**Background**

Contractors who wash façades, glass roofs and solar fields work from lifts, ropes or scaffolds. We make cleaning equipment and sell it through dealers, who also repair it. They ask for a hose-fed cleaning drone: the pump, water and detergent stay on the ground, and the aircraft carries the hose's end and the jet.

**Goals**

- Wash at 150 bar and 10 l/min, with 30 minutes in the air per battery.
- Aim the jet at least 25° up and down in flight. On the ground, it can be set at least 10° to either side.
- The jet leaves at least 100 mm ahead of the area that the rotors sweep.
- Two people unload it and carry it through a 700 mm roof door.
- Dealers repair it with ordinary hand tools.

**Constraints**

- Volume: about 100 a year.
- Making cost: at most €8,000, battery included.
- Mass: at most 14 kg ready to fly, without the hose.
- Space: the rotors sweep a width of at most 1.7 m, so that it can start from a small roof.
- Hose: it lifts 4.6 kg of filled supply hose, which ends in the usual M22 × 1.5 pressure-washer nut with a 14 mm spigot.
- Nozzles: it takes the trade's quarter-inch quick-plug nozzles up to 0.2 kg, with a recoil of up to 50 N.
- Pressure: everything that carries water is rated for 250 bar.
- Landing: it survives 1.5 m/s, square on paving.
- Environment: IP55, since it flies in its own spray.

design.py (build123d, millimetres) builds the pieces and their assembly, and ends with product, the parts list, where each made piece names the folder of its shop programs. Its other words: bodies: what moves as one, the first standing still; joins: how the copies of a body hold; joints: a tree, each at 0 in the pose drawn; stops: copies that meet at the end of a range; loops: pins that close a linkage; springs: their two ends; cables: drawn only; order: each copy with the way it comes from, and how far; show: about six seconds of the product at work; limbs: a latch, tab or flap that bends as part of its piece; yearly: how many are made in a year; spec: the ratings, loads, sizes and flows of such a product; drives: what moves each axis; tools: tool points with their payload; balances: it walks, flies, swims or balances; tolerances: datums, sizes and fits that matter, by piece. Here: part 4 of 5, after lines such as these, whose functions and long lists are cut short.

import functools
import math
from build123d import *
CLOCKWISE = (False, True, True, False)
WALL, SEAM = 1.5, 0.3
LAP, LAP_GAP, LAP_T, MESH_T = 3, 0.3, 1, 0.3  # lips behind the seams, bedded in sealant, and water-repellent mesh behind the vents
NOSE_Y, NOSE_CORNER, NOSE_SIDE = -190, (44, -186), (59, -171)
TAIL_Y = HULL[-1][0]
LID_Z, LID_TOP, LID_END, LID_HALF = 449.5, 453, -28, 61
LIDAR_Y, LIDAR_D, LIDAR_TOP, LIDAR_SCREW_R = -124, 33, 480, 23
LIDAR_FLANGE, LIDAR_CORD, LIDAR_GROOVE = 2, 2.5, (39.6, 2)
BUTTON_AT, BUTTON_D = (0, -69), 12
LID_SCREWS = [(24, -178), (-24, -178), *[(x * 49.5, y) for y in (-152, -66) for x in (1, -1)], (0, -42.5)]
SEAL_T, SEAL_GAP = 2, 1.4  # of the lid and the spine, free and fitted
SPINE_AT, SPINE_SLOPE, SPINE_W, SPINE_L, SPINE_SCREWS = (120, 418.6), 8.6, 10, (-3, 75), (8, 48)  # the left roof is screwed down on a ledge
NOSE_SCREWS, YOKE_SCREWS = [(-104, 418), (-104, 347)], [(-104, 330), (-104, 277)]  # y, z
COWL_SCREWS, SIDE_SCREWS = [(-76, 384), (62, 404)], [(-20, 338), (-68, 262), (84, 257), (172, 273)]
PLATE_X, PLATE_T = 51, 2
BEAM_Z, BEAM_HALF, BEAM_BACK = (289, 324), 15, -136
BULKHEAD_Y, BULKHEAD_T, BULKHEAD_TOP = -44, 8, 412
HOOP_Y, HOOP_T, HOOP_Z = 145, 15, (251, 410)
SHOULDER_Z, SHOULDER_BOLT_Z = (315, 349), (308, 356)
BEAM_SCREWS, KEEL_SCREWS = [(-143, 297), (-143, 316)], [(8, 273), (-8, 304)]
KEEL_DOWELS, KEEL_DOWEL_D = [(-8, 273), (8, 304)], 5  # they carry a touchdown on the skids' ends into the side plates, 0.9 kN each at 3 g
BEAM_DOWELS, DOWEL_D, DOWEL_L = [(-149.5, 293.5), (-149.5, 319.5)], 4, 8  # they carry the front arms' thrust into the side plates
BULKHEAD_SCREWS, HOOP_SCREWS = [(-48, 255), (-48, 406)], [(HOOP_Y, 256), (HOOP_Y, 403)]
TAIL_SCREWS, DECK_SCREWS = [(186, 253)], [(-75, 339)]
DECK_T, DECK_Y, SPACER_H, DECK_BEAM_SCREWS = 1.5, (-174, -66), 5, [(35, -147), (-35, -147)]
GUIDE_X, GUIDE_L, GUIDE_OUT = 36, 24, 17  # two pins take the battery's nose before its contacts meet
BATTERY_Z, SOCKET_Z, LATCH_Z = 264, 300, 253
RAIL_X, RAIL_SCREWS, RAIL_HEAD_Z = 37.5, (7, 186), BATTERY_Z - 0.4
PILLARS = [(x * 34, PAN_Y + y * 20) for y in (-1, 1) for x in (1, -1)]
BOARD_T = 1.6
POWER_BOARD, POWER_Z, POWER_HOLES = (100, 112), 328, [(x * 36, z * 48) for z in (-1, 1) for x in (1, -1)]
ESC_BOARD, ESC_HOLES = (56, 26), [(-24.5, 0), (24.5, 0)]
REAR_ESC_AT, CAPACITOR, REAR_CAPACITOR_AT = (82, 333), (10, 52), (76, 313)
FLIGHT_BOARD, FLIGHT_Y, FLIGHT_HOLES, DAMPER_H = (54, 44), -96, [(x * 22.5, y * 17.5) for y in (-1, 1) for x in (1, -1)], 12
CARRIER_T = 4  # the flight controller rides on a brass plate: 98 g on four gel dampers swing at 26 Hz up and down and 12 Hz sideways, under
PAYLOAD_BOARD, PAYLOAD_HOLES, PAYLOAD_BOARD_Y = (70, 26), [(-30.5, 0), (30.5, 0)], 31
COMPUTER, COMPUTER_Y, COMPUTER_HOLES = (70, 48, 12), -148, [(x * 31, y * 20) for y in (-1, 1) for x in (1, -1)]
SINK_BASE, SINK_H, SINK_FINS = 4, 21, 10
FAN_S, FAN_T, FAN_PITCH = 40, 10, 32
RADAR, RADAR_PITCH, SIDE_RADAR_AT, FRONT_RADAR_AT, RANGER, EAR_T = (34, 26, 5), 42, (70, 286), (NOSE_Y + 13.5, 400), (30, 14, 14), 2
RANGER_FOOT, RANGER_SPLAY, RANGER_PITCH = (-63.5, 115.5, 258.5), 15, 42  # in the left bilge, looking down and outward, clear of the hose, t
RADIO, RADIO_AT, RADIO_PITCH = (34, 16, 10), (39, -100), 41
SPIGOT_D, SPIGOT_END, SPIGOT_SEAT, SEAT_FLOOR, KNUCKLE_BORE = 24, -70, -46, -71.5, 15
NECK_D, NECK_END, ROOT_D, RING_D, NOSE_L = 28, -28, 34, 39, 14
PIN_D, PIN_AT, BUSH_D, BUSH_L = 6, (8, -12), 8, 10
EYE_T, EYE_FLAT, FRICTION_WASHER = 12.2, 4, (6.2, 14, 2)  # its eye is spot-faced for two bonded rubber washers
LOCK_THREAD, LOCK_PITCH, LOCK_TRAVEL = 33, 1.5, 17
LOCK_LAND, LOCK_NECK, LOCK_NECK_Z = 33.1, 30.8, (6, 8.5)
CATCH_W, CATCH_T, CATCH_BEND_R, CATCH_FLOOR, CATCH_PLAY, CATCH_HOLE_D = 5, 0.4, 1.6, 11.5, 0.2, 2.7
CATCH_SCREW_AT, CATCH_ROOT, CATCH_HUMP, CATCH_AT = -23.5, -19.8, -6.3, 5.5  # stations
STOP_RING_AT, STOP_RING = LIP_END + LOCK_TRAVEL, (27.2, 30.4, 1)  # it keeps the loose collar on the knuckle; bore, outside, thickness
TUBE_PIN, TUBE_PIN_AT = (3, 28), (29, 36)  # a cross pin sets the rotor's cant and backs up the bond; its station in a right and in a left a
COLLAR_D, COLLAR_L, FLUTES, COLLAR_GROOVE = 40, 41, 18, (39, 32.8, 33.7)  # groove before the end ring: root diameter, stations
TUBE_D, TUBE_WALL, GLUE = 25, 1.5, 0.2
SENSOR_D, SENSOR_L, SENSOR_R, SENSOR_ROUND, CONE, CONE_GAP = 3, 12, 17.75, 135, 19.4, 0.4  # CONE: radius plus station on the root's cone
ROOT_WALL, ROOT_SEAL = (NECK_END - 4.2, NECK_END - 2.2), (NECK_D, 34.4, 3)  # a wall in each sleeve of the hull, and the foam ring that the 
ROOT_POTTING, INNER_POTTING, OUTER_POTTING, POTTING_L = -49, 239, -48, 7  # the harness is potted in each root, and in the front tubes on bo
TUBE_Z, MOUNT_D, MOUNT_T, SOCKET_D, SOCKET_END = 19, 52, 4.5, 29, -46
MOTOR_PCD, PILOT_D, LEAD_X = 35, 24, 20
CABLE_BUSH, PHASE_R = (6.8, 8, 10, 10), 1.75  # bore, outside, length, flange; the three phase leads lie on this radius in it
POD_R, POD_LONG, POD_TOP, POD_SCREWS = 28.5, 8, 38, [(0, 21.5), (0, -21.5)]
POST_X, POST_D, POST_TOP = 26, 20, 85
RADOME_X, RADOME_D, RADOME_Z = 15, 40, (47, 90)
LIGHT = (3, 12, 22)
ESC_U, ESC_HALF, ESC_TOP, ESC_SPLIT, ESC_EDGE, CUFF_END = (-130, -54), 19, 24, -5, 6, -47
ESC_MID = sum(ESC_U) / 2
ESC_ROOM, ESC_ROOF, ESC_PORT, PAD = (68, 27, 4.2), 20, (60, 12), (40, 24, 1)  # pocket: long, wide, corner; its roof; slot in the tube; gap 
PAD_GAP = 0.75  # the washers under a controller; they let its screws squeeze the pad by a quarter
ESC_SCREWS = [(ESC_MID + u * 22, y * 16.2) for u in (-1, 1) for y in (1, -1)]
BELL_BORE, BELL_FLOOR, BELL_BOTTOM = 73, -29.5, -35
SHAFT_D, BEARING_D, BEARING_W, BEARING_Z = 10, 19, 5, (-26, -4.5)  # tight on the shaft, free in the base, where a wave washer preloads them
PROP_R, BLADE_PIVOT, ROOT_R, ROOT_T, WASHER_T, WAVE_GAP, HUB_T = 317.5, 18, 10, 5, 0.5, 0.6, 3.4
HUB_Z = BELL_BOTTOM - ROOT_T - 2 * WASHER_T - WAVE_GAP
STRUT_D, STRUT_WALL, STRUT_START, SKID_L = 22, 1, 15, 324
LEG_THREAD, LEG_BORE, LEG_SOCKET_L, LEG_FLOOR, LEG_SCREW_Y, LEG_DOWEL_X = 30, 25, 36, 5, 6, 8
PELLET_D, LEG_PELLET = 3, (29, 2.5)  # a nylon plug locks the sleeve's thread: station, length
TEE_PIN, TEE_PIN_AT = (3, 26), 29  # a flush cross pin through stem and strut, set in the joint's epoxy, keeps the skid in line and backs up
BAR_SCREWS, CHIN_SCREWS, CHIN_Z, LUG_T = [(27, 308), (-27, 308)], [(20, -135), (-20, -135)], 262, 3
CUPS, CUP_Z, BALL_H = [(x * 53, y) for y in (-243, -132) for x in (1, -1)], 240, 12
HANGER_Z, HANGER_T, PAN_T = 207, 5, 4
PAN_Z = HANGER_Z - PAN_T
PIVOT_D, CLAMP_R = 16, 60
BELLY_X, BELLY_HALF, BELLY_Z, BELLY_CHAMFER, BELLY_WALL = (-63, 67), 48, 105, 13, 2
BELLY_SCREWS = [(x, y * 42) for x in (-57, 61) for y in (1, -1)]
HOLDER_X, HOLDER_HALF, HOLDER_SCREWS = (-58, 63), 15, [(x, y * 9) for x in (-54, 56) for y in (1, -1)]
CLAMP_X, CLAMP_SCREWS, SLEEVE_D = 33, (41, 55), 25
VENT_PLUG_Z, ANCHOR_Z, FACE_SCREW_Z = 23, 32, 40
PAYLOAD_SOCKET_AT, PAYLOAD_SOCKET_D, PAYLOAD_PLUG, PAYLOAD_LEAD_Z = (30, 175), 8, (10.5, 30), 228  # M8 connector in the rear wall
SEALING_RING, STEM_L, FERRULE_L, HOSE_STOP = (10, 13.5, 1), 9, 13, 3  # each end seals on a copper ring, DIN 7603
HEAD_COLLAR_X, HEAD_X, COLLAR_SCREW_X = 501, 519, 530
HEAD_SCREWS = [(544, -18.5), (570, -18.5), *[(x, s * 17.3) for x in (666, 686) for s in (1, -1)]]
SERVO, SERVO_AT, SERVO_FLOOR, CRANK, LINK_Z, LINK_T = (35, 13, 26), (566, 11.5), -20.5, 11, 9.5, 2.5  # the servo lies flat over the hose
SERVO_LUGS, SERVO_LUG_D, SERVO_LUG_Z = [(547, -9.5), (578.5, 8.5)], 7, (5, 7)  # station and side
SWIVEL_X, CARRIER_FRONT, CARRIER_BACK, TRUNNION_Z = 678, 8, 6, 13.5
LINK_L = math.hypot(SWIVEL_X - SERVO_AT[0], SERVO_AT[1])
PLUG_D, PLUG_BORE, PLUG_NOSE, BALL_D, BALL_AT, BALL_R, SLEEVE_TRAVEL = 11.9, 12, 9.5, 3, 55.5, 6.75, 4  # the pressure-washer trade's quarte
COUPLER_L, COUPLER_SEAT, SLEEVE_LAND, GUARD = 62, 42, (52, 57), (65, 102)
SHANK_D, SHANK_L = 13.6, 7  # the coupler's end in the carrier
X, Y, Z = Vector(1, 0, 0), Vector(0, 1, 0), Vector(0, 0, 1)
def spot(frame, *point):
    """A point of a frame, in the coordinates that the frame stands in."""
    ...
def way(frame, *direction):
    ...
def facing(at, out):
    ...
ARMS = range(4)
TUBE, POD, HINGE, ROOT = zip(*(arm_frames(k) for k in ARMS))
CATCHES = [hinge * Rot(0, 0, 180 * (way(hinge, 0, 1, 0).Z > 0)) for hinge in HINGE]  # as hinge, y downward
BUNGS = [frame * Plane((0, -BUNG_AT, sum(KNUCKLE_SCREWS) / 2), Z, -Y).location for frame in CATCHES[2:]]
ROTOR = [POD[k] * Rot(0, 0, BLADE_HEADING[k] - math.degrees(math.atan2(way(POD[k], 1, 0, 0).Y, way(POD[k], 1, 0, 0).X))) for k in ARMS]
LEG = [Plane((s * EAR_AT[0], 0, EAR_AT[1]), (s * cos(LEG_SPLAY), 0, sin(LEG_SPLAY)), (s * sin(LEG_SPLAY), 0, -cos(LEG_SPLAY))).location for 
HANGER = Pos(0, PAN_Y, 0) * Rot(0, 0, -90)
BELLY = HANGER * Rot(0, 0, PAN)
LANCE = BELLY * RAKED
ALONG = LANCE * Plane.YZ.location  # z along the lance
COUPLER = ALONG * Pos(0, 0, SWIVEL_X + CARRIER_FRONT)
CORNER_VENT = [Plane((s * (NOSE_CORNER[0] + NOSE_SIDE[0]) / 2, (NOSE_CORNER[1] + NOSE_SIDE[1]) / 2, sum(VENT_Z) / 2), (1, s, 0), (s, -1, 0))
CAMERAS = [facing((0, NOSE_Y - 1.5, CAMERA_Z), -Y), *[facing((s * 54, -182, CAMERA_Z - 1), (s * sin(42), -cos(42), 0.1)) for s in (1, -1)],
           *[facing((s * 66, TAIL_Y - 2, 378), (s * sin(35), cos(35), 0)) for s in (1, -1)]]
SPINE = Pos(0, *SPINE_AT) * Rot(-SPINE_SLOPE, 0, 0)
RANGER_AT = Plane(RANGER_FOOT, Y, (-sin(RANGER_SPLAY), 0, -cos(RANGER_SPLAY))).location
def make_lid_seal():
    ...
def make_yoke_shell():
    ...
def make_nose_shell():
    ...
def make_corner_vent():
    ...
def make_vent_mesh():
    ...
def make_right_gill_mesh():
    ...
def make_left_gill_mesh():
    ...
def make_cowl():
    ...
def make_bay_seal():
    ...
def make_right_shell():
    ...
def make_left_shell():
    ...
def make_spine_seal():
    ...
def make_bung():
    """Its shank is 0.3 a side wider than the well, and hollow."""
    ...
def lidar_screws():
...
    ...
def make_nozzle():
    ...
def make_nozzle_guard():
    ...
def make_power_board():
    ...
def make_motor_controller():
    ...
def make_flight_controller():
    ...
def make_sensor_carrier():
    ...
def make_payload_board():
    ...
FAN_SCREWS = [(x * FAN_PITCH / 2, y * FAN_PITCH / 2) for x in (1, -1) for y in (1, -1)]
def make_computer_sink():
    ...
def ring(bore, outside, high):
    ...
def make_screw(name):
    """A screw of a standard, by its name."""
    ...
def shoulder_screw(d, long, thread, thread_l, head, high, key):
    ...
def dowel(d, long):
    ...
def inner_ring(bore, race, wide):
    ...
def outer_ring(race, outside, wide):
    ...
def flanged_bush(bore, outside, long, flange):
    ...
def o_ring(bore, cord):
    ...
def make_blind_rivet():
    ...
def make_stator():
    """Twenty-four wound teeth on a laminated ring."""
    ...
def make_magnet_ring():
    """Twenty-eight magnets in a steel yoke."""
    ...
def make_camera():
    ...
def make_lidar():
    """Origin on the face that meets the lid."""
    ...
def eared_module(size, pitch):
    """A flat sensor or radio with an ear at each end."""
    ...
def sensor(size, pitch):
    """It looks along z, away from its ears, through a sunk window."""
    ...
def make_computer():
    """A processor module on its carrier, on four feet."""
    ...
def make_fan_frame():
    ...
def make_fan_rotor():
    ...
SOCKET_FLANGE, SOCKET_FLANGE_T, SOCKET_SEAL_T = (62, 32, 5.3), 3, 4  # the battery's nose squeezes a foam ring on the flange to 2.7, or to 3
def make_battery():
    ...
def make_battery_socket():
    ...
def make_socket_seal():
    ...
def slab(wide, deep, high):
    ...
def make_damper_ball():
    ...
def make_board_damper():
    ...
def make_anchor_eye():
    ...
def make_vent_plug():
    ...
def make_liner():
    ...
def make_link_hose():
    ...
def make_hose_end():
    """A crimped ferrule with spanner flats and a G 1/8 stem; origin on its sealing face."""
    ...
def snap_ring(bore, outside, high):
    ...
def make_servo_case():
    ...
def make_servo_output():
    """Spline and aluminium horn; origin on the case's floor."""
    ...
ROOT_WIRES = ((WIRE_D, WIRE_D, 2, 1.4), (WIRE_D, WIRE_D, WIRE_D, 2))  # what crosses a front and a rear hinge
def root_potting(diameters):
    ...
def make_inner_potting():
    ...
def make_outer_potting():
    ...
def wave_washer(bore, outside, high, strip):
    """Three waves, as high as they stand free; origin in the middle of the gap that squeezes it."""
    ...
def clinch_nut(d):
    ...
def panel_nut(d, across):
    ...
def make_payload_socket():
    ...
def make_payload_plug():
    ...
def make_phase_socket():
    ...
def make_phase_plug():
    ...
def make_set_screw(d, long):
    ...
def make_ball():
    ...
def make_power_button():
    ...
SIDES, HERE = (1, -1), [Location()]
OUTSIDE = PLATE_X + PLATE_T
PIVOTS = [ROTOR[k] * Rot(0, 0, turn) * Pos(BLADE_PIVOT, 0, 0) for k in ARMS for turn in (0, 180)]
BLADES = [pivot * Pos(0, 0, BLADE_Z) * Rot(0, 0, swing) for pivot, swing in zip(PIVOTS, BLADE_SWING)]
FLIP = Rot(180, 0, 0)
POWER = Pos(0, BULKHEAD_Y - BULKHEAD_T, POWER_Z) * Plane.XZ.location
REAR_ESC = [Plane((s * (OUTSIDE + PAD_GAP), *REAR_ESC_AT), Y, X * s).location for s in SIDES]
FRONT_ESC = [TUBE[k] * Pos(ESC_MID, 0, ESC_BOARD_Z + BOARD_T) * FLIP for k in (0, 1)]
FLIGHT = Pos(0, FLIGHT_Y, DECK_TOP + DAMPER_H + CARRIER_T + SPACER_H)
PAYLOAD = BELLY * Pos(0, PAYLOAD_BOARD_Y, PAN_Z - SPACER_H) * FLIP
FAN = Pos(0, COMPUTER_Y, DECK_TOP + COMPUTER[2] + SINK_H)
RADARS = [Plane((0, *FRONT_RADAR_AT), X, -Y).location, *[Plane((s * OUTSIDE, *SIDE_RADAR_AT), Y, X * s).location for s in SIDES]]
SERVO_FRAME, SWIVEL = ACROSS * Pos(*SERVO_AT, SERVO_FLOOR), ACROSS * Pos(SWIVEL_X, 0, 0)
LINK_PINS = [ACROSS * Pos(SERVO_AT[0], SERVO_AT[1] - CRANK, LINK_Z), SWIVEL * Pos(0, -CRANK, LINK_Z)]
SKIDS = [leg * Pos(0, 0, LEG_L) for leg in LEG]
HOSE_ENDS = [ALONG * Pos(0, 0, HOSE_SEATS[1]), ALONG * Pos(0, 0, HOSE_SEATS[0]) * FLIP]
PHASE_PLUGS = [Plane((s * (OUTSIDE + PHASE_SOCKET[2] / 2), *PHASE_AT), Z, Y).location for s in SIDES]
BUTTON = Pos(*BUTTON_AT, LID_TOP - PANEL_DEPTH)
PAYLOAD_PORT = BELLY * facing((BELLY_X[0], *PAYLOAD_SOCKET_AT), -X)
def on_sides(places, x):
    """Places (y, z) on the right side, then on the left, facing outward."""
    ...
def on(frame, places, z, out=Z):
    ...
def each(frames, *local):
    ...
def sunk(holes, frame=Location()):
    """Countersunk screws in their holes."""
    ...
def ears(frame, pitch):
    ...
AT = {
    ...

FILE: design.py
    "Plate nut": each(on_sides(PLATE_NUTS, PLATE_X), FLIP), "Small plate nut": each(on_sides(ESC_PLATE_SCREWS, PLATE_X), FLIP), "Beam dowel": on_sides(BEAM_DOWELS, OUTSIDE - DOWEL_L),
    "Keel dowel": on_sides(KEEL_DOWELS, OUTSIDE - DOWEL_L), "Frame screw": on_sides(KEEL_SCREWS + BEAM_SCREWS + BULKHEAD_SCREWS + HOOP_SCREWS + TAIL_SCREWS, OUTSIDE),
    "Right shoulder": HERE, "Left shoulder": HERE, "Shoulder bolt": on_sides([(HOOP_Y, z) for z in SHOULDER_BOLT_Z], OUTSIDE + FLANGE_T),
    "Right rail": HERE, "Left rail": HERE, "Rail screw": [Pos(s * RAIL_X, y, RAIL_HEAD_Z) for s in SIDES for y in RAIL_SCREWS],
    "Battery": [Pos(0, BULKHEAD_Y, BATTERY_Z)], "Guide pin": [facing((s * GUIDE_X, BULKHEAD_Y + GUIDE_OUT - GUIDE_L, SOCKET_Z), Y) for s in SIDES],
    "Latch": [LATCH], "Latch housing": [LATCH], "Latch spring": [LATCH * Pos(*LATCH_SPRING_AT)], "Latch pin": [LATCH * facing((LATCH_PIN_X, -9.5, 0), Y)],
    "Latch screw": [LATCH * facing((s * LATCH_SCREW_X, LATCH_EAR_T, 0), Y) for s in SIDES],
    # electronics
    "Power board": [POWER], "Battery socket": [POWER * Pos(0, SOCKET_Z - POWER_Z, 0) * FLIP], "Power board screw": on(POWER, POWER_HOLES, BOARD_T),
    "Socket seal": [POWER * Pos(0, SOCKET_Z - POWER_Z, -SOCKET_FLANGE[2]) * FLIP],
    "Motor controller": FRONT_ESC + REAR_ESC, "Thermal pad": each(FRONT_ESC + REAR_ESC, Pos(0, 0, -PAD[2])),
    "Bulk capacitor": (each(TUBE[:2], facing((ESC_MID - CAPACITOR[1] / 2, 0, TUBE_WALL + (CAPACITOR[0] - TUBE_D) / 2), X))
                       + [facing((s * (OUTSIDE + CAPACITOR[0] / 2), REAR_CAPACITOR_AT[0] - CAPACITOR[1] / 2, REAR_CAPACITOR_AT[1]), Y) for s in SIDES]),
    "Phase socket": PHASE_PLUGS, "Phase plug": PHASE_PLUGS,
    "Controller washer": [p for board in FRONT_ESC + REAR_ESC for p in on(board, ESC_HOLES, -PAD_GAP)], "Rear controller screw": [p for board in REAR_ESC for p in on(board, ESC_HOLES, BOARD_T)],
    "Deck": HERE, "Clinch nut": on(Location(), DECK_NUTS, DECK_Z, -Z) + each(on_sides(DECK_SCREWS, PLATE_X - DECK_T), FLIP),
    "Deck spacer": on(Location(), DECK_BEAM_SCREWS, BEAM_Z[1]), "Deck screw": on(Location(), DECK_BEAM_SCREWS, DECK_TOP), "Deck side screw": on_sides(DECK_SCREWS, OUTSIDE),
    "Flight controller": [FLIGHT], "Flight controller screw": on(FLIGHT, FLIGHT_HOLES, BOARD_T), "Flight controller spacer": on(FLIGHT, FLIGHT_HOLES, -SPACER_H),
    "Sensor carrier": [FLIGHT * Pos(0, 0, -SPACER_H - CARRIER_T)], "Board damper": on(FLIGHT, FLIGHT_HOLES, -SPACER_H - CARRIER_T - DAMPER_H),
    "Computer": [Pos(0, COMPUTER_Y, DECK_TOP)], "Computer screw": on(Location(), COMPUTER_SCREWS, DECK_TOP + 5.6), "Computer sink": [FAN * Pos(0, 0, -SINK_H)],
    "Fan frame": [FAN], "Fan rotor": [FAN], "Fan screw": on(FAN, FAN_SCREWS, FAN_T),
    "Radio": [Pos(*RADIO_AT, DECK_TOP) * Rot(0, 0, 90)], "Radio screw": on(Location(), RADIO_SCREWS, DECK_TOP + EAR_T),
    "Radar": RADARS, "Front radar screw": ears(RADARS[0] * Pos(0, 0, EAR_T) * FLIP, RADAR_PITCH), "Side radar screw": ears(RADARS[1], RADAR_PITCH) + ears(RADARS[2], RADAR_PITCH),
    "Downward ranger": [RANGER_AT], "Ranger screw": ears(RANGER_AT, RANGER_PITCH), "Camera": CAMERAS,
    "Lidar": [Pos(0, LIDAR_Y, LID_Z)], "Lidar seal": [Pos(0, LIDAR_Y, LID_Z + LIDAR_GROOVE[1] / 2)], "Lidar screw": on(Location(), lidar_screws(), LID_Z - LIDAR_FLANGE, -Z),
    "Power button": [BUTTON], "Button nut": [BUTTON * Pos(0, 0, -WALL) * FLIP],
    # skin
    "Yoke shell": HERE, "Nose shell": HERE, "Cowl": HERE, "Right shell": HERE, "Left shell": HERE, "Lid": HERE, "Corner vent": CORNER_VENT,
    "Vent mesh": each(CORNER_VENT, Pos(0, 0, -6.5 - MESH_T)), "Right gill mesh": HERE, "Left gill mesh": HERE,
    "Yoke screw": on_sides(YOKE_SCREWS, OUTSIDE + 2), "Shell screw": on_sides(SIDE_SCREWS + NOSE_SCREWS + COWL_SCREWS, OUTSIDE + 2), "Lid screw": on(Location(), LID_SCREWS, LID_Z + 1.6),
    "Lid seal": [Pos(0, 0, LID_Z - SEAL_GAP)], "Spine seal": [SPINE * Pos(0, 0, -SEAL_GAP)], "Spine screw": on(SPINE, [(-SPINE_W / 2, u) for u in SPINE_SCREWS], WALL),
    "Bay seal": [Plane.XZ.offset(WALL - TAIL_Y).location], "Bung": BUNGS,
    "Front bracket": HERE, "Damper plate": HERE, "Damper ball": on(Location(), CUPS, CUP_Z + 2),
    "Bracket screw": [facing((x, NOSE_Y - LUG_T, z), -Y) for x, z in BAR_SCREWS] + on(Location(), CHIN_SCREWS, CHIN_Z - LUG_T, -Z),
    # arms
    "Root knuckle": HINGE, "Harness bush": each(HINGE, Pos(0, 0, SPIGOT_END) * FLIP), "Knuckle screw": [p for k in ARMS for p in sunk(knuckle_holes(k, (BEAM_Z, SHOULDER_Z)[k // 2][1]))],

    "Lock sensor": each(HINGE, SENSOR), "Hinge pin": each(HINGE, facing((PIN_AT[0], -PIN_FLAT, PIN_AT[1]), Y)), "Root seal": each(HINGE, Pos(0, 0, NECK_END - ROOT_SEAL[2])),
    "Lock catch": CATCHES, "Catch screw": each(CATCHES, facing((0, CATCH_FLOOR + CATCH_T, CATCH_SCREW_AT), Y)),
    "Front root potting": each(HINGE[:2], Pos(0, 0, ROOT_POTTING)), "Rear root potting": each(HINGE[2:], Pos(0, 0, ROOT_POTTING)),
    "Inner potting": each(HINGE[:2], Pos(0, 0, INNER_POTTING)), "Outer potting": each(TUBE[:2], Plane.YZ.offset(OUTER_POTTING).location),
    "Arm knuckle": HINGE, "Hinge bush": each(HINGE, facing((PIN_AT[0], -BUSH_L / 2, PIN_AT[1]), Y)), "Lock collar": each(HINGE, Rot(0, 0, 180 / FLUTES)), "Stop ring": each(HINGE, Pos(0, 0, STOP_RING_AT)),
    "Harness sleeve": each(HINGE, Pos(HARNESS_WAY[0], 0, NOSE_L)), "Tube pin": [HINGE[k] * facing((0, -TUBE_PIN[1] / 2, TUBE_PIN_AT[k % 2]), Y) for k in ARMS],
    "Friction washer": each(HINGE, *[facing((PIN_AT[0], s * EYE_T / 2, PIN_AT[1]), Y * s) for s in SIDES]),
    "Front tube": TUBE[:2], "Rear tube": TUBE[2:], "Motor mount": POD, "Blind rivet": each(POD, *[facing(h["at"], -Vector(h["along"])) for h in RIVET_HOLES]),
    "Front pod cover": POD[:2], "Rear pod cover": POD[2:], "Pod screw": [p for pod in POD for p in on(pod, POD_SCREWS, MOUNT_T + 1.7)],
    "Radome": each(POD[2:], Pos(RADOME_X, 0, RADOME_Z[0])), "Satellite antenna": each(POD[2:], Pos(RADOME_X, 0, RADOME_Z[0])), "Radio antenna": each(POD[:2], Pos(POST_X, 0, POST_TOP - WALL) * FLIP),
    "Navigation light": each(POD, Pos(POD_LONG + POD_R - 1.4, 0, 3)),
    "Controller cover": TUBE[:2], "Controller cradle": TUBE[:2], "Controller gasket": each(TUBE[:2], *[Pos(ESC_MID, 0, ESC_SPLIT + (CLAMP_GAP - GASKET_T) / 2) * Rot(0, 0, turn) for turn in (0, 180)]),
    "Front controller screw": [p for board in FRONT_ESC for p in on(board, ESC_HOLES, BOARD_T)], "Cradle screw": [p for k in (0, 1) for p in on(TUBE[k], ESC_SCREWS, ESC_SPLIT - 2.2, -Z)],
    # motors and propellers
    "Motor base": POD, "Stator": POD, "Cable bush": each(POD, Pos(LEAD_X, 0, MOUNT_T)), "Motor screw": [p for pod in POD for p in on(pod, MOTOR_SCREWS, MOUNT_T)],
    "Motor bearing outer ring": each(POD, *[Pos(0, 0, z) for z in BEARING_Z]), "Motor bearing inner ring": each(POD, *[Pos(0, 0, z) for z in BEARING_Z]),
    "Bearing spring": each(POD, Pos(0, 0, BEARING_Z[1] - WAVE_GAP / 2)),
    "Motor bell": ROTOR, "Magnet ring": ROTOR, "Motor shaft": ROTOR, "Retainer washer": each(ROTOR, Pos(0, 0, SHAFT_TOP)), "Retainer screw": each(ROTOR, Pos(0, 0, SHAFT_TOP + 1.6)),
    "Propeller hub": ROTOR, "Hub screw": each(ROTOR, Pos(0, 0, HUB_Z - HUB_T) * FLIP), "Blade screw": each(PIVOTS, Pos(0, 0, BELL_BOTTOM) * FLIP),
    "Blade washer": each(PIVOTS, Pos(0, 0, BELL_BOTTOM - WASHER_T), Pos(0, 0, HUB_Z + WAVE_GAP)), "Blade spring washer": each(PIVOTS, Pos(0, 0, HUB_Z + WAVE_GAP / 2)),
    "Clockwise blade": [p for n, p in enumerate(BLADES) if CLOCKWISE[n // 2]], "Anticlockwise blade": [p for n, p in enumerate(BLADES) if not CLOCKWISE[n // 2]],
    # legs
    "Leg socket": LEG, "Leg screw": each(LEG, *[Pos(0, s * LEG_SCREW_Y, LEG_FLOOR) for s in SIDES]), "Leg pin": each(LEG, Pos(LEG_DOWEL_X, 0, 0.5)), "Leg ferrule": LEG, "Leg sleeve": LEG,
    "Leg pellet": each(LEG, facing((LEG_PELLET[1] - LEG_THREAD / 2, 0, LEG_PELLET[0]), -X)), "Leg strut": LEG, "Tee": SKIDS, "Tee pin": each(SKIDS, facing((-TEE_PIN[1] / 2, 0, -TEE_PIN_AT), X)),
    "Skid": each(SKIDS, facing((0, 0, 0), Y)), "Skid cap": each(SKIDS, *[facing((0, s * SKID_L / 2, 0), Y * s) for s in SIDES]),
    # belly module
    "Pillar": on(Location(), PILLARS, HANGER_Z + HANGER_T), "Mount shroud": HERE, "Hanger": [HANGER * Pos(0, 0, HANGER_Z)], "Hanger screw": sunk(HANGER_HOLES, HANGER * Pos(0, 0, HANGER_Z)),
    "Pivot bush": [HANGER * Pos(0, 0, HANGER_Z + HANGER_T)], "Pan clamp washer": on(HANGER, [(0, s * CLAMP_R) for s in SIDES], PAN_Z, -Z), "Pan clamp screw": on(HANGER, [(0, s * CLAMP_R) for s in SIDES], PAN_Z - 1, -Z),
    "Pan plate": [BELLY * Pos(0, 0, PAN_Z)], "Lance holder": [LANCE], "Holder screw": sunk(PAN_HOLES, BELLY * Pos(0, 0, PAN_Z)),
    "Payload board": [PAYLOAD], "Payload board spacer": on(PAYLOAD, PAYLOAD_HOLES, -SPACER_H), "Payload board screw": on(PAYLOAD, PAYLOAD_HOLES, BOARD_T),
    "Belly front": [BELLY], "Belly rear": [BELLY], "Belly screw": on(BELLY, BELLY_SCREWS, HANGER_Z), "Belly side screw": [BELLY * facing((BELLY_SPLIT - 5, s * BELLY_HALF, BELLY_TAB_Z), Y * s) for s in SIDES],
    "Face screw": on(ALONG, [(s * 10.5, FACE_SCREW_Z) for s in SIDES], HOLDER_X[1] + 2), "Vent plug": [ALONG * Pos(0, VENT_PLUG_Z, HOLDER_X[1] + 2)],
    "Anchor eye": [ALONG * Pos(0, ANCHOR_Z, HOLDER_X[0]) * FLIP], "Inlet": [ALONG], "Lance clamp screw": [LANCE * facing((x, -HOLDER_HALF, -17.5), -Y) for x in CLAMP_SCREWS],
    "Payload socket": [PAYLOAD_PORT], "Socket nut": [PAYLOAD_PORT * Pos(0, 0, -BELLY_WALL) * FLIP], "Payload plug": [PAYLOAD_PORT],
    # lance and head
    "Root sleeve": [ALONG], "Lance tube": [ALONG], "Head collar": [ALONG], "Liner": [ALONG], "Link hose": [ALONG], "Hose end": HOSE_ENDS, "Sealing ring": HOSE_ENDS, "Head top": [LANCE], "Head bottom": [LANCE],
    "Head screw": on(LANCE, HEAD_SCREWS, 8), "Head collar screw": [LANCE * facing((COLLAR_SCREW_X, 0, s * 17), Z * s) for s in SIDES],
    "Servo case": [SERVO_FRAME], "Servo output": [SERVO_FRAME], "Servo screw": on(LANCE, SERVO_LUGS, SERVO_LUG_Z[0], -Z),
    "Link": [LINK_PINS[0] * Rot(0, 0, -math.degrees(math.asin(SERVO_AT[1] / LINK_L)))], "Link screw": LINK_PINS, "Nozzle carrier": [SWIVEL],
    "Carrier set screw": [SWIVEL * facing((SET_SCREW_X, SHANK_D / 2 - 0.02 + 6, 0), Y)],
    "Swivel bearing outer ring": [SWIVEL * facing((0, 0, s * TRUNNION_Z), Z * s) for s in SIDES], "Swivel bearing inner ring": [SWIVEL * facing((0, 0, s * TRUNNION_Z), Z * s) for s in SIDES],
    "Coupler body": [COUPLER], "Coupler sleeve": [COUPLER], "Sleeve spring": [COUPLER * Pos(0, 0, COUPLER_SEAT + 0.5)], "Sleeve ring": [COUPLER * Pos(0, 0, RING_Z)],
    "Coupler ball": [COUPLER * Pos(out * BALL_R + Z * BALL_AT) for out in BALL_WAYS], "Nozzle": [COUPLER], "Nozzle seal": [COUPLER * Pos(0, 0, sum(SEAL_Z) / 2)], "Nozzle guard": [COUPLER]}

SCREWS = {"Frame screw": "ISO7380 M4x8", "Latch screw": "ISO7380 M4x12", "Servo screw": "TAPPING 2.9x9.5", "Shoulder bolt": "ISO4762 M5x14", "Rail screw": "ISO10642 M3x8", "Power board screw": "ISO4762 M3x8", "Rear controller screw": "ISO7380 M2.5x6",
          "Deck screw": "ISO7380 M3x12", "Deck side screw": "ISO7380 M3x6", "Flight controller screw": "ISO4762 M3x14", "Computer screw": "ISO4762 M3x10", "Fan screw": "ISO4762 M3x30",
          "Radio screw": "ISO7380 M3x6", "Front radar screw": "TAPPING 2.9x9.5", "Side radar screw": "ISO7380 M3x6", "Ranger screw": "TAPPING 2.9x9.5", "Lidar screw": "TAPPING 2.2x6.5",
          "Yoke screw": "ISO7380 M3x6", "Shell screw": "ISO7380 M3x6", "Lid screw": "TAPPING 2.9x9.5", "Bracket screw": "TAPPING 2.9x9.5", "Knuckle screw": "ISO10642 M4x10",
          "Pod screw": "ISO7380 M3x5", "Front controller screw": "ISO7380 M2.5x6", "Cradle screw": "ISO4762 M2.5x8", "Motor screw": "ISO4762 M4x10", "Retainer screw": "ISO7380 M5x8",
          "Hub screw": "ISO4762 M5x16", "Leg screw": "ISO4762 M5x12", "Hanger screw": "ISO10642 M4x50", "Pan clamp screw": "ISO4762 M5x10", "Holder screw": "ISO10642 M4x10",
          "Payload board screw": "ISO4762 M3x10", "Belly screw": "TAPPING 2.9x13", "Belly side screw": "TAPPING 2.2x6.5", "Face screw": "ISO7380 M3x8", "Lance clamp screw": "ISO4762 M4x25",
          "Catch screw": "ISO7380 M2.5x4", "Spine screw": "TAPPING 2.2x6.5", "Head screw": "TAPPING 2.2x16", "Head collar screw": "ISO7380 M3x8"}


if __name__ == "__main__":
    assembly = Compound(children=[
        *[place * make_keel() for place in AT["Keel"]],  # Keel
        *[place * make_side_plate() for place in AT["Side plate"]],  # Side plate
        *[place * clinch_nut(3) for place in AT["Plate nut"]],  # Plate nut
        *[place * clinch_nut(2.5) for place in AT["Small plate nut"]],  # Small plate nut
        *[place * make_front_beam() for place in AT["Front beam"]],  # Front beam
        *[place * dowel(DOWEL_D, DOWEL_L) for place in AT["Beam dowel"]],  # Beam dowel
        *[place * dowel(KEEL_DOWEL_D, DOWEL_L) for place in AT["Keel dowel"]],  # Keel dowel
        *[place * make_bulkhead() for place in AT["Bulkhead"]],  # Bulkhead
        *[place * make_hoop() for place in AT["Hoop"]],  # Hoop
        *[place * make_tail_bar() for place in AT["Tail bar"]],  # Tail bar
        *[place * make_screw(SCREWS["Frame screw"]) for place in AT["Frame screw"]],  # Frame screw
        *[place * make_right_shoulder() for place in AT["Right shoulder"]],  # Right shoulder
        *[place * make_left_shoulder() for place in AT["Left shoulder"]],  # Left shoulder
        *[place * make_screw(SCREWS["Shoulder bolt"]) for place in AT["Shoulder bolt"]],  # Shoulder bolt
        *[place * make_right_rail() for place in AT["Right rail"]],  # Right rail
        *[place * make_left_rail() for place in AT["Left rail"]],  # Left rail
        *[place * make_screw(SCREWS["Rail screw"]) for place in AT["Rail screw"]],  # Rail screw
        *[place * make_battery() for place in AT["Battery"]],  # Battery
        *[place * make_latch() for place in AT["Latch"]],  # Latch
        *[place * make_latch_housing() for place in AT["Latch housing"]],  # Latch housing
        *[place * make_latch_spring() for place in AT["Latch spring"]],  # Latch spring
        *[place * make_screw(SCREWS["Latch screw"]) for place in AT["Latch screw"]],  # Latch screw
        *[place * dowel(DOWEL_D, GUIDE_L) for place in AT["Guide pin"]],  # Guide pin
        *[place * dowel(3, 12) for place in AT["Latch pin"]],  # Latch pin
        *[place * make_power_board() for place in AT["Power board"]],  # Power board
        *[place * make_battery_socket() for place in AT["Battery socket"]],  # Battery socket
        *[place * make_socket_seal() for place in AT["Socket seal"]],  # Socket seal
        *[place * make_screw(SCREWS["Power board screw"]) for place in AT["Power board screw"]],  # Power board screw
        *[place * make_motor_controller() for place in AT["Motor controller"]],  # Motor controller
        *[place * slab(*PAD) for place in AT["Thermal pad"]],  # Thermal pad
        *[place * make_phase_socket() for place in AT["Phase socket"]],  # Phase socket
        *[place * make_phase_plug() for place in AT["Phase plug"]],  # Phase plug
        *[place * dowel(*CAPACITOR) for place in AT["Bulk capacitor"]],  # Bulk capacitor
        *[place * ring(2.7, 6, PAD_GAP) for place in AT["Controller washer"]],  # Controller washer
        *[place * make_screw(SCREWS["Rear controller screw"]) for place in AT["Rear controller screw"]],  # Rear controller screw
        *[place * make_deck() for place in AT["Deck"]],  # Deck
        *[place * clinch_nut(3) for place in AT["Clinch nut"]],  # Clinch nut
        *[place * ring(3.2, 6, SPACER_H) for place in AT["Deck spacer"]],  # Deck spacer
        *[place * make_screw(SCREWS["Deck screw"]) for place in AT["Deck screw"]],  # Deck screw
        *[place * make_screw(SCREWS["Deck side screw"]) for place in AT["Deck side screw"]],  # Deck side screw
        *[place * make_flight_controller() for place in AT["Flight controller"]],  # Flight controller
        *[place * make_board_damper() for place in AT["Board damper"]],  # Board damper
        *[place * make_sensor_carrier() for place in AT["Sensor carrier"]],  # Sensor carrier
        *[place * ring(3.2, 6, SPACER_H) for place in AT["Flight controller spacer"]],  # Flight controller spacer
        *[place * make_screw(SCREWS["Flight controller screw"]) for place in AT["Flight controller screw"]],  # Flight controller screw
        *[place * make_computer() for place in AT["Computer"]],  # Computer
        *[place * make_screw(SCREWS["Computer screw"]) for place in AT["Computer screw"]],  # Computer screw
        *[place * make_computer_sink() for place in AT["Computer sink"]],  # Computer sink
        *[place * make_fan_frame() for place in AT["Fan frame"]],  # Fan frame
        *[place * make_fan_rotor() for place in AT["Fan rotor"]],  # Fan rotor
        *[place * make_screw(SCREWS["Fan screw"]) for place in AT["Fan screw"]],  # Fan screw
        *[place * eared_module(RADIO, RADIO_PITCH) for place in AT["Radio"]],  # Radio
        *[place * make_screw(SCREWS["Radio screw"]) for place in AT["Radio screw"]],  # Radio screw
        *[place * sensor(RADAR, RADAR_PITCH) for place in AT["Radar"]],  # Radar
        *[place * make_screw(SCREWS["Front radar screw"]) for place in AT["Front radar screw"]],  # Front radar screw
        *[place * make_screw(SCREWS["Side radar screw"]) for place in AT["Side radar screw"]],  # Side radar screw
        *[place * sensor(RANGER, RANGER_PITCH) for place in AT["Downward ranger"]],  # Downward ranger
        *[place * make_screw(SCREWS["Ranger screw"]) for place in AT["Ranger screw"]],  # Ranger screw
        *[place * make_camera() for place in AT["Camera"]],  # Camera
        *[place * make_lidar() for place in AT["Lidar"]],  # Lidar
        *[place * o_ring(LIDAR_D, LIDAR_CORD) for place in AT["Lidar seal"]],  # Lidar seal
        *[place * make_screw(SCREWS["Lidar screw"]) for place in AT["Lidar screw"]],  # Lidar screw
        *[place * make_power_button() for place in AT["Power button"]],  # Power button
        *[place * panel_nut(BUTTON_D, 14) for place in AT["Button nut"]],  # Button nut
        *[place * make_yoke_shell() for place in AT["Yoke shell"]],  # Yoke shell
        *[place * make_nose_shell() for place in AT["Nose shell"]],  # Nose shell
        *[place * make_cowl() for place in AT["Cowl"]],  # Cowl
        *[place * make_right_shell() for place in AT["Right shell"]],  # Right shell
        *[place * make_left_shell() for place in AT["Left shell"]],  # Left shell
        *[place * make_lid() for place in AT["Lid"]],  # Lid
        *[place * make_corner_vent() for place in AT["Corner vent"]],  # Corner vent
        *[place * make_vent_mesh() for place in AT["Vent mesh"]],  # Vent mesh
        *[place * make_right_gill_mesh() for place in AT["Right gill mesh"]],  # Right gill mesh
        *[place * make_left_gill_mesh() for place in AT["Left gill mesh"]],  # Left gill mesh
        *[place * make_screw(SCREWS["Yoke screw"]) for place in AT["Yoke screw"]],  # Yoke screw
        *[place * make_screw(SCREWS["Shell screw"]) for place in AT["Shell screw"]],  # Shell screw
        *[place * make_screw(SCREWS["Lid screw"]) for place in AT["Lid screw"]],  # Lid screw
        *[place * make_lid_seal() for place in AT["Lid seal"]],  # Lid seal
        *[place * make_spine_seal() for place in AT["Spine seal"]],  # Spine seal
        *[place * make_screw(SCREWS["Spine screw"]) for place in AT["Spine screw"]],  # Spine screw
        *[place * make_bay_seal() for place in AT["Bay seal"]],  # Bay seal
        *[place * make_bung() for place in AT["Bung"]],  # Bung
        *[place * make_front_bracket() for place in AT["Front bracket"]],  # Front bracket
        *[place * make_damper_plate() for place in AT["Damper plate"]],  # Damper plate
        *[place * make_damper_ball() for place in AT["Damper ball"]],  # Damper ball
        *[place * make_screw(SCREWS["Bracket screw"]) for place in AT["Bracket screw"]],  # Bracket screw
        *[place * make_root_knuckle() for place in AT["Root knuckle"]],  # Root knuckle
        *[place * flanged_bush(13.4, KNUCKLE_BORE, 5, 19) for place in AT["Harness bush"]],  # Harness bush
        *[place * make_screw(SCREWS["Knuckle screw"]) for place in AT["Knuckle screw"]],  # Knuckle screw
        *[place * dowel(SENSOR_D, SENSOR_L) for place in AT["Lock sensor"]],  # Lock sensor
        *[place * dowel(PIN_D, 2 * PIN_FLAT) for place in AT["Hinge pin"]],  # Hinge pin
        *[place * make_arm_knuckle() for place in AT["Arm knuckle"]],  # Arm knuckle
        *[place * ring(PIN_D + 0.04, BUSH_D, BUSH_L) for place in AT["Hinge bush"]],  # Hinge bush
        *[place * make_lock_collar() for place in AT["Lock collar"]],  # Lock collar
        *[place * snap_ring(*STOP_RING) for place in AT["Stop ring"]],  # Stop ring
        *[place * ring(HARNESS_WAY[1] - 1.2, HARNESS_WAY[1] - 0.1, 5) for place in AT["Harness sleeve"]],  # Harness sleeve
        *[place * dowel(*TUBE_PIN) for place in AT["Tube pin"]],  # Tube pin
        *[place * ring(*FRICTION_WASHER) for place in AT["Friction washer"]],  # Friction washer
        *[place * make_lock_catch() for place in AT["Lock catch"]],  # Lock catch
        *[place * make_screw(SCREWS["Catch screw"]) for place in AT["Catch screw"]],  # Catch screw
        *[place * make_root_seal() for place in AT["Root seal"]],  # Root seal
        *[place * root_potting(ROOT_WIRES[0]) for place in AT["Front root potting"]],  # Front root potting
        *[place * root_potting(ROOT_WIRES[1]) for place in AT["Rear root potting"]],  # Rear root potting
        *[place * make_inner_potting() for place in AT["Inner potting"]],  # Inner potting
        *[place * make_outer_potting() for place in AT["Outer potting"]],  # Outer potting
        *[place * make_front_tube() for place in AT["Front tube"]],  # Front tube
        *[place * make_rear_tube() for place in AT["Rear tube"]],  # Rear tube
        *[place * make_motor_mount() for place in AT["Motor mount"]],  # Motor mount
        *[place * make_blind_rivet() for place in AT["Blind rivet"]],  # Blind rivet
        *[place * make_front_pod_cover() for place in AT["Front pod cover"]],  # Front pod cover
        *[place * make_rear_pod_cover() for place in AT["Rear pod cover"]],  # Rear pod cover
        *[place * make_screw(SCREWS["Pod screw"]) for place in AT["Pod screw"]],  # Pod screw
        *[place * make_radome() for place in AT["Radome"]],  # Radome
        *[place * dowel(27.5, 34) for place in AT["Satellite antenna"]],  # Satellite antenna
        *[place * dowel(8, 36) for place in AT["Radio antenna"]],  # Radio antenna
        *[place * slab(*LIGHT) for place in AT["Navigation light"]],  # Navigation light
        *[place * make_controller_cover() for place in AT["Controller cover"]],  # Controller cover
        *[place * make_controller_cradle() for place in AT["Controller cradle"]],  # Controller cradle
        *[place * make_controller_gasket() for place in AT["Controller gasket"]],  # Controller gasket
        *[place * make_screw(SCREWS["Front controller screw"]) for place in AT["Front controller screw"]],  # Front controller screw
        *[place * make_screw(SCREWS["Cradle screw"]) for place in AT["Cradle screw"]],  # Cradle screw
        *[place * make_motor_base() for place in AT["Motor base"]],  # Motor base
        *[place * make_stator() for place in AT["Stator"]],  # Stator
        *[place * flanged_bush(*CABLE_BUSH) for place in AT["Cable bush"]],  # Cable bush
        *[place * make_screw(SCREWS["Motor screw"]) for place in AT["Motor screw"]],  # Motor screw
        *[place * outer_ring(12.9, BEARING_D, BEARING_W) for place in AT["Motor bearing outer ring"]],  # Motor bearing outer ring
        *[place * inner_ring(SHAFT_D, 12.9, BEARING_W) for place in AT["Motor bearing inner ring"]],  # Motor bearing inner ring
        *[place * wave_washer(16, 18.8, 1.2, 0.2) for place in AT["Bearing spring"]],  # Bearing spring
        *[place * make_motor_bell() for place in AT["Motor bell"]],  # Motor bell
        *[place * make_magnet_ring() for place in AT["Magnet ring"]],  # Magnet ring
        *[place * make_motor_shaft() for place in AT["Motor shaft"]],  # Motor shaft
        *[place * ring(6.4, 12, 1.6) for place in AT["Retainer washer"]],  # Retainer washer
        *[place * make_screw(SCREWS["Retainer screw"]) for place in AT["Retainer screw"]],  # Retainer screw
        *[place * make_propeller_hub() for place in AT["Propeller hub"]],  # Propeller hub
        *[place * make_screw(SCREWS["Hub screw"]) for place in AT["Hub screw"]],  # Hub screw
        *[place * shoulder_screw(6, BELL_BOTTOM - HUB_Z + HUB_T, 5, 5.5, 10, 3, 3) for place in AT["Blade screw"]],  # Blade screw
        *[place * ring(6.2, 15, WASHER_T) for place in AT["Blade washer"]],  # Blade washer
        *[place * wave_washer(6.4, 12, 1.1, 0.2) for place in AT["Blade spring washer"]],  # Blade spring washer
        *[place * make_clockwise_blade() for place in AT["Clockwise blade"]],  # Clockwise blade
        *[place * make_anticlockwise_blade() for place in AT["Anticlockwise blade"]],  # Anticlockwise blade
        *[place * make_leg_socket() for place in AT["Leg socket"]],  # Leg socket
        *[place * make_screw(SCREWS["Leg screw"]) for place in AT["Leg screw"]],  # Leg screw
        *[place * dowel(DOWEL_D, 10) for place in AT["Leg pin"]],  # Leg pin
        *[place * dowel(PELLET_D, LEG_PELLET[1]) for place in AT["Leg pellet"]],  # Leg pellet
        *[place * make_leg_ferrule() for place in AT["Leg ferrule"]],  # Leg ferrule
        *[place * make_leg_sleeve() for place in AT["Leg sleeve"]],  # Leg sleeve
        *[place * make_leg_strut() for place in AT["Leg strut"]],  # Leg strut
        *[place * make_tee() for place in AT["Tee"]],  # Tee
        *[place * dowel(*TEE_PIN) for place in AT["Tee pin"]],  # Tee pin
        *[place * make_skid() for place in AT["Skid"]],  # Skid
        *[place * make_skid_cap() for place in AT["Skid cap"]],  # Skid cap
        *[place * make_pillar() for place in AT["Pillar"]],  # Pillar
        *[place * make_mount_shroud() for place in AT["Mount shroud"]],  # Mount shroud
        *[place * make_hanger() for place in AT["Hanger"]],  # Hanger
        *[place * make_screw(SCREWS["Hanger screw"]) for place in AT["Hanger screw"]],  # Hanger screw
        *[place * flanged_bush(14, PIVOT_D, 12, 22) for place in AT["Pivot bush"]],  # Pivot bush
        *[place * ring(5.3, 10, 1) for place in AT["Pan clamp washer"]],  # Pan clamp washer
        *[place * make_screw(SCREWS["Pan clamp screw"]) for place in AT["Pan clamp screw"]],  # Pan clamp screw
        *[place * make_pan_plate() for place in AT["Pan plate"]],  # Pan plate
        *[place * make_lance_holder() for place in AT["Lance holder"]],  # Lance holder
        *[place * make_screw(SCREWS["Holder screw"]) for place in AT["Holder screw"]],  # Holder screw
        *[place * make_payload_board() for place in AT["Payload board"]],  # Payload board
        *[place * ring(3.2, 6, SPACER_H) for place in AT["Payload board spacer"]],  # Payload board spacer
        *[place * make_screw(SCREWS["Payload board screw"]) for place in AT["Payload board screw"]],  # Payload board screw
        *[place * make_belly_front() for place in AT["Belly front"]],  # Belly front
        *[place * make_belly_rear() for place in AT["Belly rear"]],  # Belly rear
        *[place * make_screw(SCREWS["Belly screw"]) for place in AT["Belly screw"]],  # Belly screw
        *[place * make_screw(SCREWS["Belly side screw"]) for place in AT["Belly side screw"]],  # Belly side screw

        *[place * make_screw(SCREWS["Face screw"]) for place in AT["Face screw"]],  # Face screw
        *[place * make_vent_plug() for place in AT["Vent plug"]],  # Vent plug
        *[place * make_anchor_eye() for place in AT["Anchor eye"]],  # Anchor eye
        *[place * make_inlet() for place in AT["Inlet"]],  # Inlet
        *[place * make_payload_socket() for place in AT["Payload socket"]],  # Payload socket
        *[place * panel_nut(PAYLOAD_SOCKET_D, 10) for place in AT["Socket nut"]],  # Socket nut
        *[place * make_payload_plug() for place in AT["Payload plug"]],  # Payload plug
        *[place * make_screw(SCREWS["Lance clamp screw"]) for place in AT["Lance clamp screw"]],  # Lance clamp screw
        *[place * make_root_sleeve() for place in AT["Root sleeve"]],  # Root sleeve
        *[place * make_lance_tube() for place in AT["Lance tube"]],  # Lance tube
        *[place * make_head_collar() for place in AT["Head collar"]],  # Head collar
        *[place * make_liner() for place in AT["Liner"]],  # Liner
        *[place * make_link_hose() for place in AT["Link hose"]],  # Link hose
        *[place * ring(*SEALING_RING) for place in AT["Sealing ring"]],  # Sealing ring
        *[place * make_hose_end() for place in AT["Hose end"]],  # Hose end
        *[place * make_head_top() for place in AT["Head top"]],  # Head top
        *[place * make_head_bottom() for place in AT["Head bottom"]],  # Head bottom
        *[place * make_screw(SCREWS["Head screw"]) for place in AT["Head screw"]],  # Head screw
        *[place * make_screw(SCREWS["Head collar screw"]) for place in AT["Head collar screw"]],  # Head collar screw
        *[place * make_servo_case() for place in AT["Servo case"]],  # Servo case
        *[place * make_servo_output() for place in AT["Servo output"]],  # Servo output
        *[place * make_screw(SCREWS["Servo screw"]) for place in AT["Servo screw"]],  # Servo screw
        *[place * make_link() for place in AT["Link"]],  # Link
        *[place * shoulder_screw(2.98, LINK_T + 0.1, 2.5, 3, 5, 1.5, 1.5) for place in AT["Link screw"]],  # Link screw
        *[place * make_nozzle_carrier() for place in AT["Nozzle carrier"]],  # Nozzle carrier
        *[place * make_set_screw(4, 6) for place in AT["Carrier set screw"]],  # Carrier set screw
        *[place * outer_ring(5.6, 9, 4) for place in AT["Swivel bearing outer ring"]],  # Swivel bearing outer ring
        *[place * inner_ring(4, 5.6, 4) for place in AT["Swivel bearing inner ring"]],  # Swivel bearing inner ring
        *[place * make_coupler_body() for place in AT["Coupler body"]],  # Coupler body
        *[place * make_coupler_sleeve() for place in AT["Coupler sleeve"]],  # Coupler sleeve
        *[place * make_sleeve_spring() for place in AT["Sleeve spring"]],  # Sleeve spring
        *[place * snap_ring(*SLEEVE_RING) for place in AT["Sleeve ring"]],  # Sleeve ring
        *[place * make_ball() for place in AT["Coupler ball"]],  # Coupler ball
        *[place * make_nozzle() for place in AT["Nozzle"]],  # Nozzle
        *[place * o_ring(11.5, 1.5) for place in AT["Nozzle seal"]],  # Nozzle seal
        *[place * make_nozzle_guard() for place in AT["Nozzle guard"]],  # Nozzle guard
    ])


# ================================================================ The product
ARM_NAMES = ("front right", "front left", "rear right", "rear left")
GREY, BLACK_PRINT, ANODISED, CARBON = "#69727f paint", "#23252b plastic", "#24262c anodised aluminium", "#1b1c1f plastic"
AL, AL_SHEET, STAINLESS, BRASS = "aluminium 6061-T6", "aluminium 5052-H32", "stainless steel 303", "brass C360"


def copies(name, *numbers):
    return [f"{name}-{n}" for n in numbers or range(1, len(AT[name]) + 1)]


def share(name, k, among=4):
    """The copies that belong to the k-th of some like limbs."""
    count = len(AT[name]) // among
    return copies(name)[k * count:(k + 1) * count]


def of_limb(k, *names, among=4):
    return [c for name in names for c in share(name, k, among)]


def point(frame, *at):
    return [round(v, 3) for v in spot(frame, *at)]


def heading(frame, *direction):
    return [round(v, 6) for v in way(frame, *direction)]


def thread(male, d, pitch, start, end, x=0, y=0):
    return {"male": male, "d": d, "pitch": pitch, "from": [x, y, start], "to": [x, y, end]}


def made(material, finish, *names, **more):
    return {name: {"folder": name.lower().replace(" ", "_"), "material": material, "finish": finish, **more} for name in names}


def unit(bought, material, finish, grams, *threads, **more):
    return {"bought": bought, "material": material, "finish": finish, "grams": grams, **({"threads": list(threads)} if threads else {}), **more}


FAN_UNIT, SERVO_UNIT = "axial fan 40 x 40 x 10, 12 V, 11 m3/h", "waterproof flat servo actuator 35 x 13 x 26, 12 V 1 A, 2 N m, with lugs and aluminium horn"
MOTOR_UNIT, HOSE_UNIT = "frameless outrunner motor kit 6515, 110 rpm/V, 48 V 30 A", "aramid-braided TPU pressure hose DN5 with spring guard, 250 bar, bend radius 30, G1/8 male ends"
PHASE_UNIT, MESH_UNIT = "keyed in-line motor connector, 3 poles 30 A and 3 signal poles", "self-adhesive water-repellent vent mesh, 0.3 thick, cut to size"
SPACER = unit("aluminium round spacer M3 x 5, plain, outside 6", "aluminium", "plain aluminium", 0.27)
WAVE_WASHER = unit("wave washer 6.4 x 12 x 0.2, free height 1.1, 60 N at 0.6", "stainless spring steel 301", "stainless steel", 0.13, flexible=True)
# Screws in metal go in with medium thread locker, which also seals their holes, blade screws with a locking patch, and pins with retaining compound; the controller covers' saddles are bedded in silicone
PIECES = {
    **made(AL, ANODISED, "Keel", "Tail bar", "Side plate", "Nozzle carrier", "Controller cover"), **made(AL, "aluminium", "Front beam", "Hoop", "Right shoulder", "Left shoulder", "Bulkhead"),
    **made(AL_SHEET, "aluminium", "Deck"), **made("aluminium 6063-T6", "aluminium", "Computer sink"),
    **made("foam", "black rubber", "Controller gasket", "Lid seal", "Spine seal", "Bay seal", "Socket seal", "Root seal"),
    **made("PA12", GREY, "Yoke shell", "Nose shell", "Cowl", "Right shell", "Left shell", "Lid"),
    **made("PA12", BLACK_PRINT, "Corner vent", "Front bracket", "Damper plate", "Right rail", "Left rail", "Latch", "Latch housing", "Front pod cover", "Rear pod cover", "Radome", "Controller cradle",
           "Tee", "Mount shroud", "Belly front", "Belly rear", "Head top", "Head bottom"),
    **made(AL, ANODISED, "Arm knuckle", "Motor mount", "Motor base", "Motor bell", "Propeller hub", "Leg ferrule", "Pillar", "Hanger", "Pan plate", "Lance holder", "Root sleeve"),
    **made(AL, ANODISED, "Root knuckle", threads=[thread(True, LOCK_THREAD, LOCK_PITCH, LOCK_NECK_Z[1], NOSE_L)]),
    **made(AL, "#5d626e anodised aluminium", "Lock collar", threads=[thread(False, LOCK_THREAD, LOCK_PITCH, *COLLAR_THREAD)]),
    **made(AL, ANODISED, "Leg socket", threads=[thread(True, LEG_THREAD, 1.5, LEG_STEP, LEG_SOCKET_L)]),
    **made(AL, ANODISED, "Leg sleeve", threads=[thread(False, LEG_THREAD, 1.5, NUT_FROM, FERRULE_FLANGE - 3)]),
    **made(AL, "aluminium", "Head collar"), **made(STAINLESS, "stainless steel", "Motor shaft"), **made("stainless steel 420", "stainless steel", "Nozzle"),
    **made("stainless steel 304", "stainless steel", "Sleeve spring", "Latch spring"), **made("nickel silver", "nickel silver", "Link"), **made("stainless spring steel 301", "stainless steel", "Lock catch", flexible=True),
    **made(STAINLESS, "stainless steel", "Inlet", threads=[thread(True, INLET_THREAD, 1.5, HOLDER_X[0] + 3, INLET_FRONT), thread(True, 22, 1.5, INLET_BACK, INLET_BACK + 13)]),
    **made(BRASS, "brass", "Coupler body", "Coupler sleeve"), **made("brass C260", "brass", "Sensor carrier"), **made("acetal (POM)", "#c4141f plastic", "Nozzle guard"),
    **made("PA6-GF30", "#2b2c33 plastic", "Clockwise blade", "Anticlockwise blade"), **made("rubber EPDM", "#26282e rubber", "Skid cap", "Bung"),
    **made("FR4", "green", "Power board", "Motor controller", "Flight controller", "Payload board"),
    **{name: {"bought": standard + " A2", "finish": "blackened steel"} for name, standard in SCREWS.items()},
    "Clinch nut": {"bought": "CLINCH M3"}, "Plate nut": {"bought": "CLINCH M3"}, "Small plate nut": {"bought": "CLINCH M2.5"},
    **{name: unit(f"stainless dowel pin {d} m6 x {long}, A2", "stainless steel 304", "stainless steel", grams)
       for name, d, long, grams in (("Latch pin", 3, 12, 0.66), ("Beam dowel", DOWEL_D, DOWEL_L, 0.78), ("Leg pin", DOWEL_D, 10, 0.98), ("Hinge pin", PIN_D, 2 * PIN_FLAT, 5.8),
                                    ("Keel dowel", KEEL_DOWEL_D, DOWEL_L, 1.22), ("Guide pin", DOWEL_D, GUIDE_L, 2.4), ("Tube pin", *TUBE_PIN, 1.55))},
    "Tee pin": unit(f"stainless dowel pin {TEE_PIN[0]} m6 x {TEE_PIN[1]}, A2, blackened", "stainless steel 304", "blackened steel", 1.44),
    "Leg pellet": unit(f"nylon thread-locking pellet {PELLET_D} x {LEG_PELLET[1]}", "PA6", "white plastic", 0.02),
    **{name: unit(f"two-part polyurethane potting resin, Shore A 80, {ml} ml", "resin", "black plastic", round(1.1 * ml, 1))
       for name, ml in (("Front root potting", 1.1), ("Rear root potting", 1.0), ("Inner potting", 2.5), ("Outer potting", 2.5))},
    "Controller washer": unit("precision spacer washer 2.7 x 6 x 0.75, to 0.02, stainless", "stainless steel 304", "stainless steel", 0.13),
    "Retainer washer": {"bought": "ISO7089 M6 A2"}, "Pan clamp washer": {"bought": "ISO7089 M5 A2"}, "Carrier set screw": {"bought": "ISO4026 M4x6 A2"},
    "Blade spring washer": WAVE_WASHER, "Bearing spring": {**WAVE_WASHER, "bought": "wave washer 16 x 18.8 x 0.2, free height 1.2, 20 N at 0.6", "grams": 0.12},
    # Squeezed by a quarter, a pair of these holds some 3 N m; a folded arm's weight gives 2.4 at most
    "Friction washer": unit("rubber washer 6.2 x 14 x 2, NBR 90 Shore A", "rubber NBR", "black rubber", 0.3),
    "Vent mesh": unit(MESH_UNIT + ", 16 x 78", "fabric", "black rubber", 0.2), **{f"{side} gill mesh": unit(f"{MESH_UNIT}, 104 x 51, {side.lower()}", "fabric", "black rubber", 0.3) for side in ("Right", "Left")},
    "Harness sleeve": unit("nylon sleeve 9.8 x 10.9 x 5", "PA6", "black plastic", 0.1), "Sealing ring": unit("flat sealing ring DIN 7603 10 x 13.5 x 1, copper, for M10", "copper", "copper", 0.58),
    "Phase socket": unit(PHASE_UNIT, "PA6 V0", "yellow plastic", 2), "Phase plug": unit(PHASE_UNIT, "PA6 V0", "yellow plastic", 2),
    "Payload socket": unit("M8 panel connector, 4 poles 4 A, IP67, with leads", "brass", "nickel", 5, thread(True, PAYLOAD_SOCKET_D, 0.5, 0, -10), thread(True, PAYLOAD_SOCKET_D, 1, 2, 9)),
    "Socket nut": unit("thin panel nut M8x0.5, hexagon 10, 2 thick, brass", "brass", "nickel", 0.6, thread(False, PAYLOAD_SOCKET_D, 0.5, 0, 2)),
    "Payload plug": unit("M8 cable connector, 4 poles 4 A, IP67", "PA6 and brass", "black plastic", 6, thread(False, PAYLOAD_SOCKET_D, 1, 3, 9)),
    "Cable bush": unit("nylon cable bush for an 8 mm hole, bore 6.8, 10 long", "PA6", "black plastic", 0.2), "Harness bush": unit("nylon cable bush for a 15 mm hole, 5 long", "PA6", "black plastic", 0.3),
    "Lidar seal": {"bought": "ORING 33x2.5"}, "Nozzle seal": {"bought": "ORING 11.5x1.5"},
    "Coupler ball": {"bought": "BALL 3"}, "Motor bearing outer ring": {"bought": "BEARING 6800"}, "Motor bearing inner ring": {"bought": "BEARING 6800"},
    "Swivel bearing outer ring": {"bought": "BEARING 684"}, "Swivel bearing inner ring": {"bought": "BEARING 684"},
    "Deck spacer": SPACER, "Flight controller spacer": SPACER, "Payload board spacer": SPACER,
    "Blade screw": unit("propeller shoulder screw 6 x 10, M5 x 5.5, low head, 12.9, black zinc flake", "alloy steel 12.9", "blackened steel", 4.6, thread(True, 5, 0.8, 0, -5.5)),
    "Link screw": unit("precision shoulder screw 3 x 2.6, M2.5 x 3, stainless", "stainless steel 303", "stainless steel", 0.4, thread(True, 2.5, 0.45, 0, -3)),
    "Blade washer": unit("propeller thrust washer 6.2 x 15 x 0.5, PTFE", "PTFE", "black plastic", 0.16),
    "Hinge bush": unit("plain bush 6 x 8 x 10, plastic", "filled pa6 with solid lubricant", "dark grey plastic", 0.32),
    "Pivot bush": unit("flanged plain bush 14 x 16 x 12, flange 22, plastic", "filled pa6 with solid lubricant", "dark grey plastic", 1.1),
    "Blind rivet": unit("blind rivet 3.2 x 8, dome, stainless, grip 3 to 5", "stainless steel 304", "blackened steel", 0.6, set=True),
    "Button nut": unit("thin panel nut M12x0.75, hexagon 14, 2 thick, brass", "brass", "nickel", 1.07, thread(False, BUTTON_D, 0.75, 0, 2)),
    "Sleeve ring": unit("retaining snap ring for a 16.5 shaft, stainless spring wire", "stainless spring steel 301", "stainless steel", 0.3, flexible=True),
    "Stop ring": unit("retaining snap ring for a 28 shaft, stainless spring wire", "stainless spring steel 301", "blackened steel", 1.1, flexible=True),
    "Front tube": unit("carbon fibre tube 25 x 22, 355 long", "carbon fibre laminate", CARBON, 60), "Rear tube": unit("carbon fibre tube 25 x 22, 255 long", "carbon fibre laminate", CARBON, 44),
    "Leg strut": unit("carbon fibre tube 22 x 20, 253 long", "carbon fibre laminate", CARBON, 26), "Skid": unit("carbon fibre tube 22 x 20, 324 long", "carbon fibre laminate", CARBON, 33),
    "Lance tube": unit("carbon fibre tube 22 x 19, 478 long", "carbon fibre laminate", CARBON, 72),
    "Stator": unit(MOTOR_UNIT, "electrical steel and copper", "copper", 165), "Magnet ring": unit(MOTOR_UNIT, "steel and neodymium", "nickel", 75),
    "Servo case": unit(SERVO_UNIT, "aluminium", ANODISED, 35), "Servo output": unit(SERVO_UNIT, "aluminium", "aluminium", 3, thread(False, 2.5, 0.45, LINK_Z - SERVO_FLOOR, LINK_Z - SERVO_FLOOR - 3.5, y=-CRANK)),
    "Fan frame": unit(FAN_UNIT, "PBT-GF30", "black plastic", 10), "Fan rotor": unit(FAN_UNIT, "PBT-GF30", "black plastic", 5),
    "Battery": unit("lithium-ion flight battery 13S 48.2 V 20.3 Ah, with 150 A fuse, protection board and thermistors", "PC-ABS V0", "#2a2d33 plastic", 4720),
    "Battery socket": unit("blade battery connector with sealing flange and potted back, 9 poles, 120 A", "PA6-GF30 V0", "black plastic", 28),
    "Bulk capacitor": unit("capacitor pack 10 x 52, 3 x 100 uF 80 V hybrid polymer, 12 A ripple, sleeved, with 1.5 mm2 leads", "aluminium", "black plastic", 8),
    "Thermal pad": unit("self-adhesive silicone gap pad 40 x 24 x 1, putty-soft, 6 W/mK", "silicone", "light grey rubber", 2.8),
    "Board damper": unit("silicone gel damper 7 x 12, M3 stud and M3 socket, 0.65 N/mm along and 0.15 across", "silicone", "light grey rubber", 1.1, thread(True, 3, 0.5, 0, -4), thread(False, 3, 0.5, DAMPER_H, DAMPER_H - 4.5)),
    "Damper ball": unit("gimbal damper ball 14 x 19", "silicone", "black rubber", 2),
    "Computer": unit("vision computer module on carrier, 12 V 15 W", "FR4", "#1e3a2c plastic", 55),
    "Radio": unit("video and control radio module, Ethernet and UART, 12 V 4 W", "aluminium", "aluminium", 16), "Radar": unit("millimetre-wave radar module, 5 V 1 W", "PC", "black plastic", 9),
    "Downward ranger": unit("sealed infrared time-of-flight range sensor, 4 degree beam, 5 V 0.5 W", "PC", "black plastic", 6), "Camera": unit("sealed fisheye camera module, 5 V 0.5 W", "aluminium and glass", "#08090c plastic", 6),
    "Lidar": unit("360 degree lidar sensor, 12 V 5 W", "aluminium and PC", "#0f3f78 plastic", 90),
    "Power button": unit("sealed push button 12 mm, momentary, 24 V 2 A", "stainless steel", "blackened steel", 7, thread(True, BUTTON_D, 0.75, 0, -10)),
    "Lock sensor": unit("flush inductive proximity sensor 3 x 12, 1 mm on steel, IP67, 12 V, NPN, normally open", "stainless steel", "stainless steel", 0.5),
    "Navigation light": unit("sealed navigation light module, 12 V 1 W", "PC", "#3a3d45 plastic", 1.5),
    "Radio antenna": unit("sleeve dipole antenna 2.4 and 5.8 GHz", "PC", "black plastic", 3), "Satellite antenna": unit("helical GNSS antenna 27.5 with its receiver, 5 V", "PC", "white plastic", 14),
    "Vent plug": unit("membrane vent plug M8x1", "PA6", "black plastic", 1.6, thread(True, 8, 1, 0, -10)),
    "Anchor eye": unit("eye bolt M6, stainless", "stainless steel 316", "stainless steel", 23, thread(True, 6, 1, 0, -12)),
    "Liner": unit(HOSE_UNIT, "TPU", "#3b3d42 rubber", 36), "Link hose": unit(HOSE_UNIT, "TPU", "#3b3d42 rubber", 12),
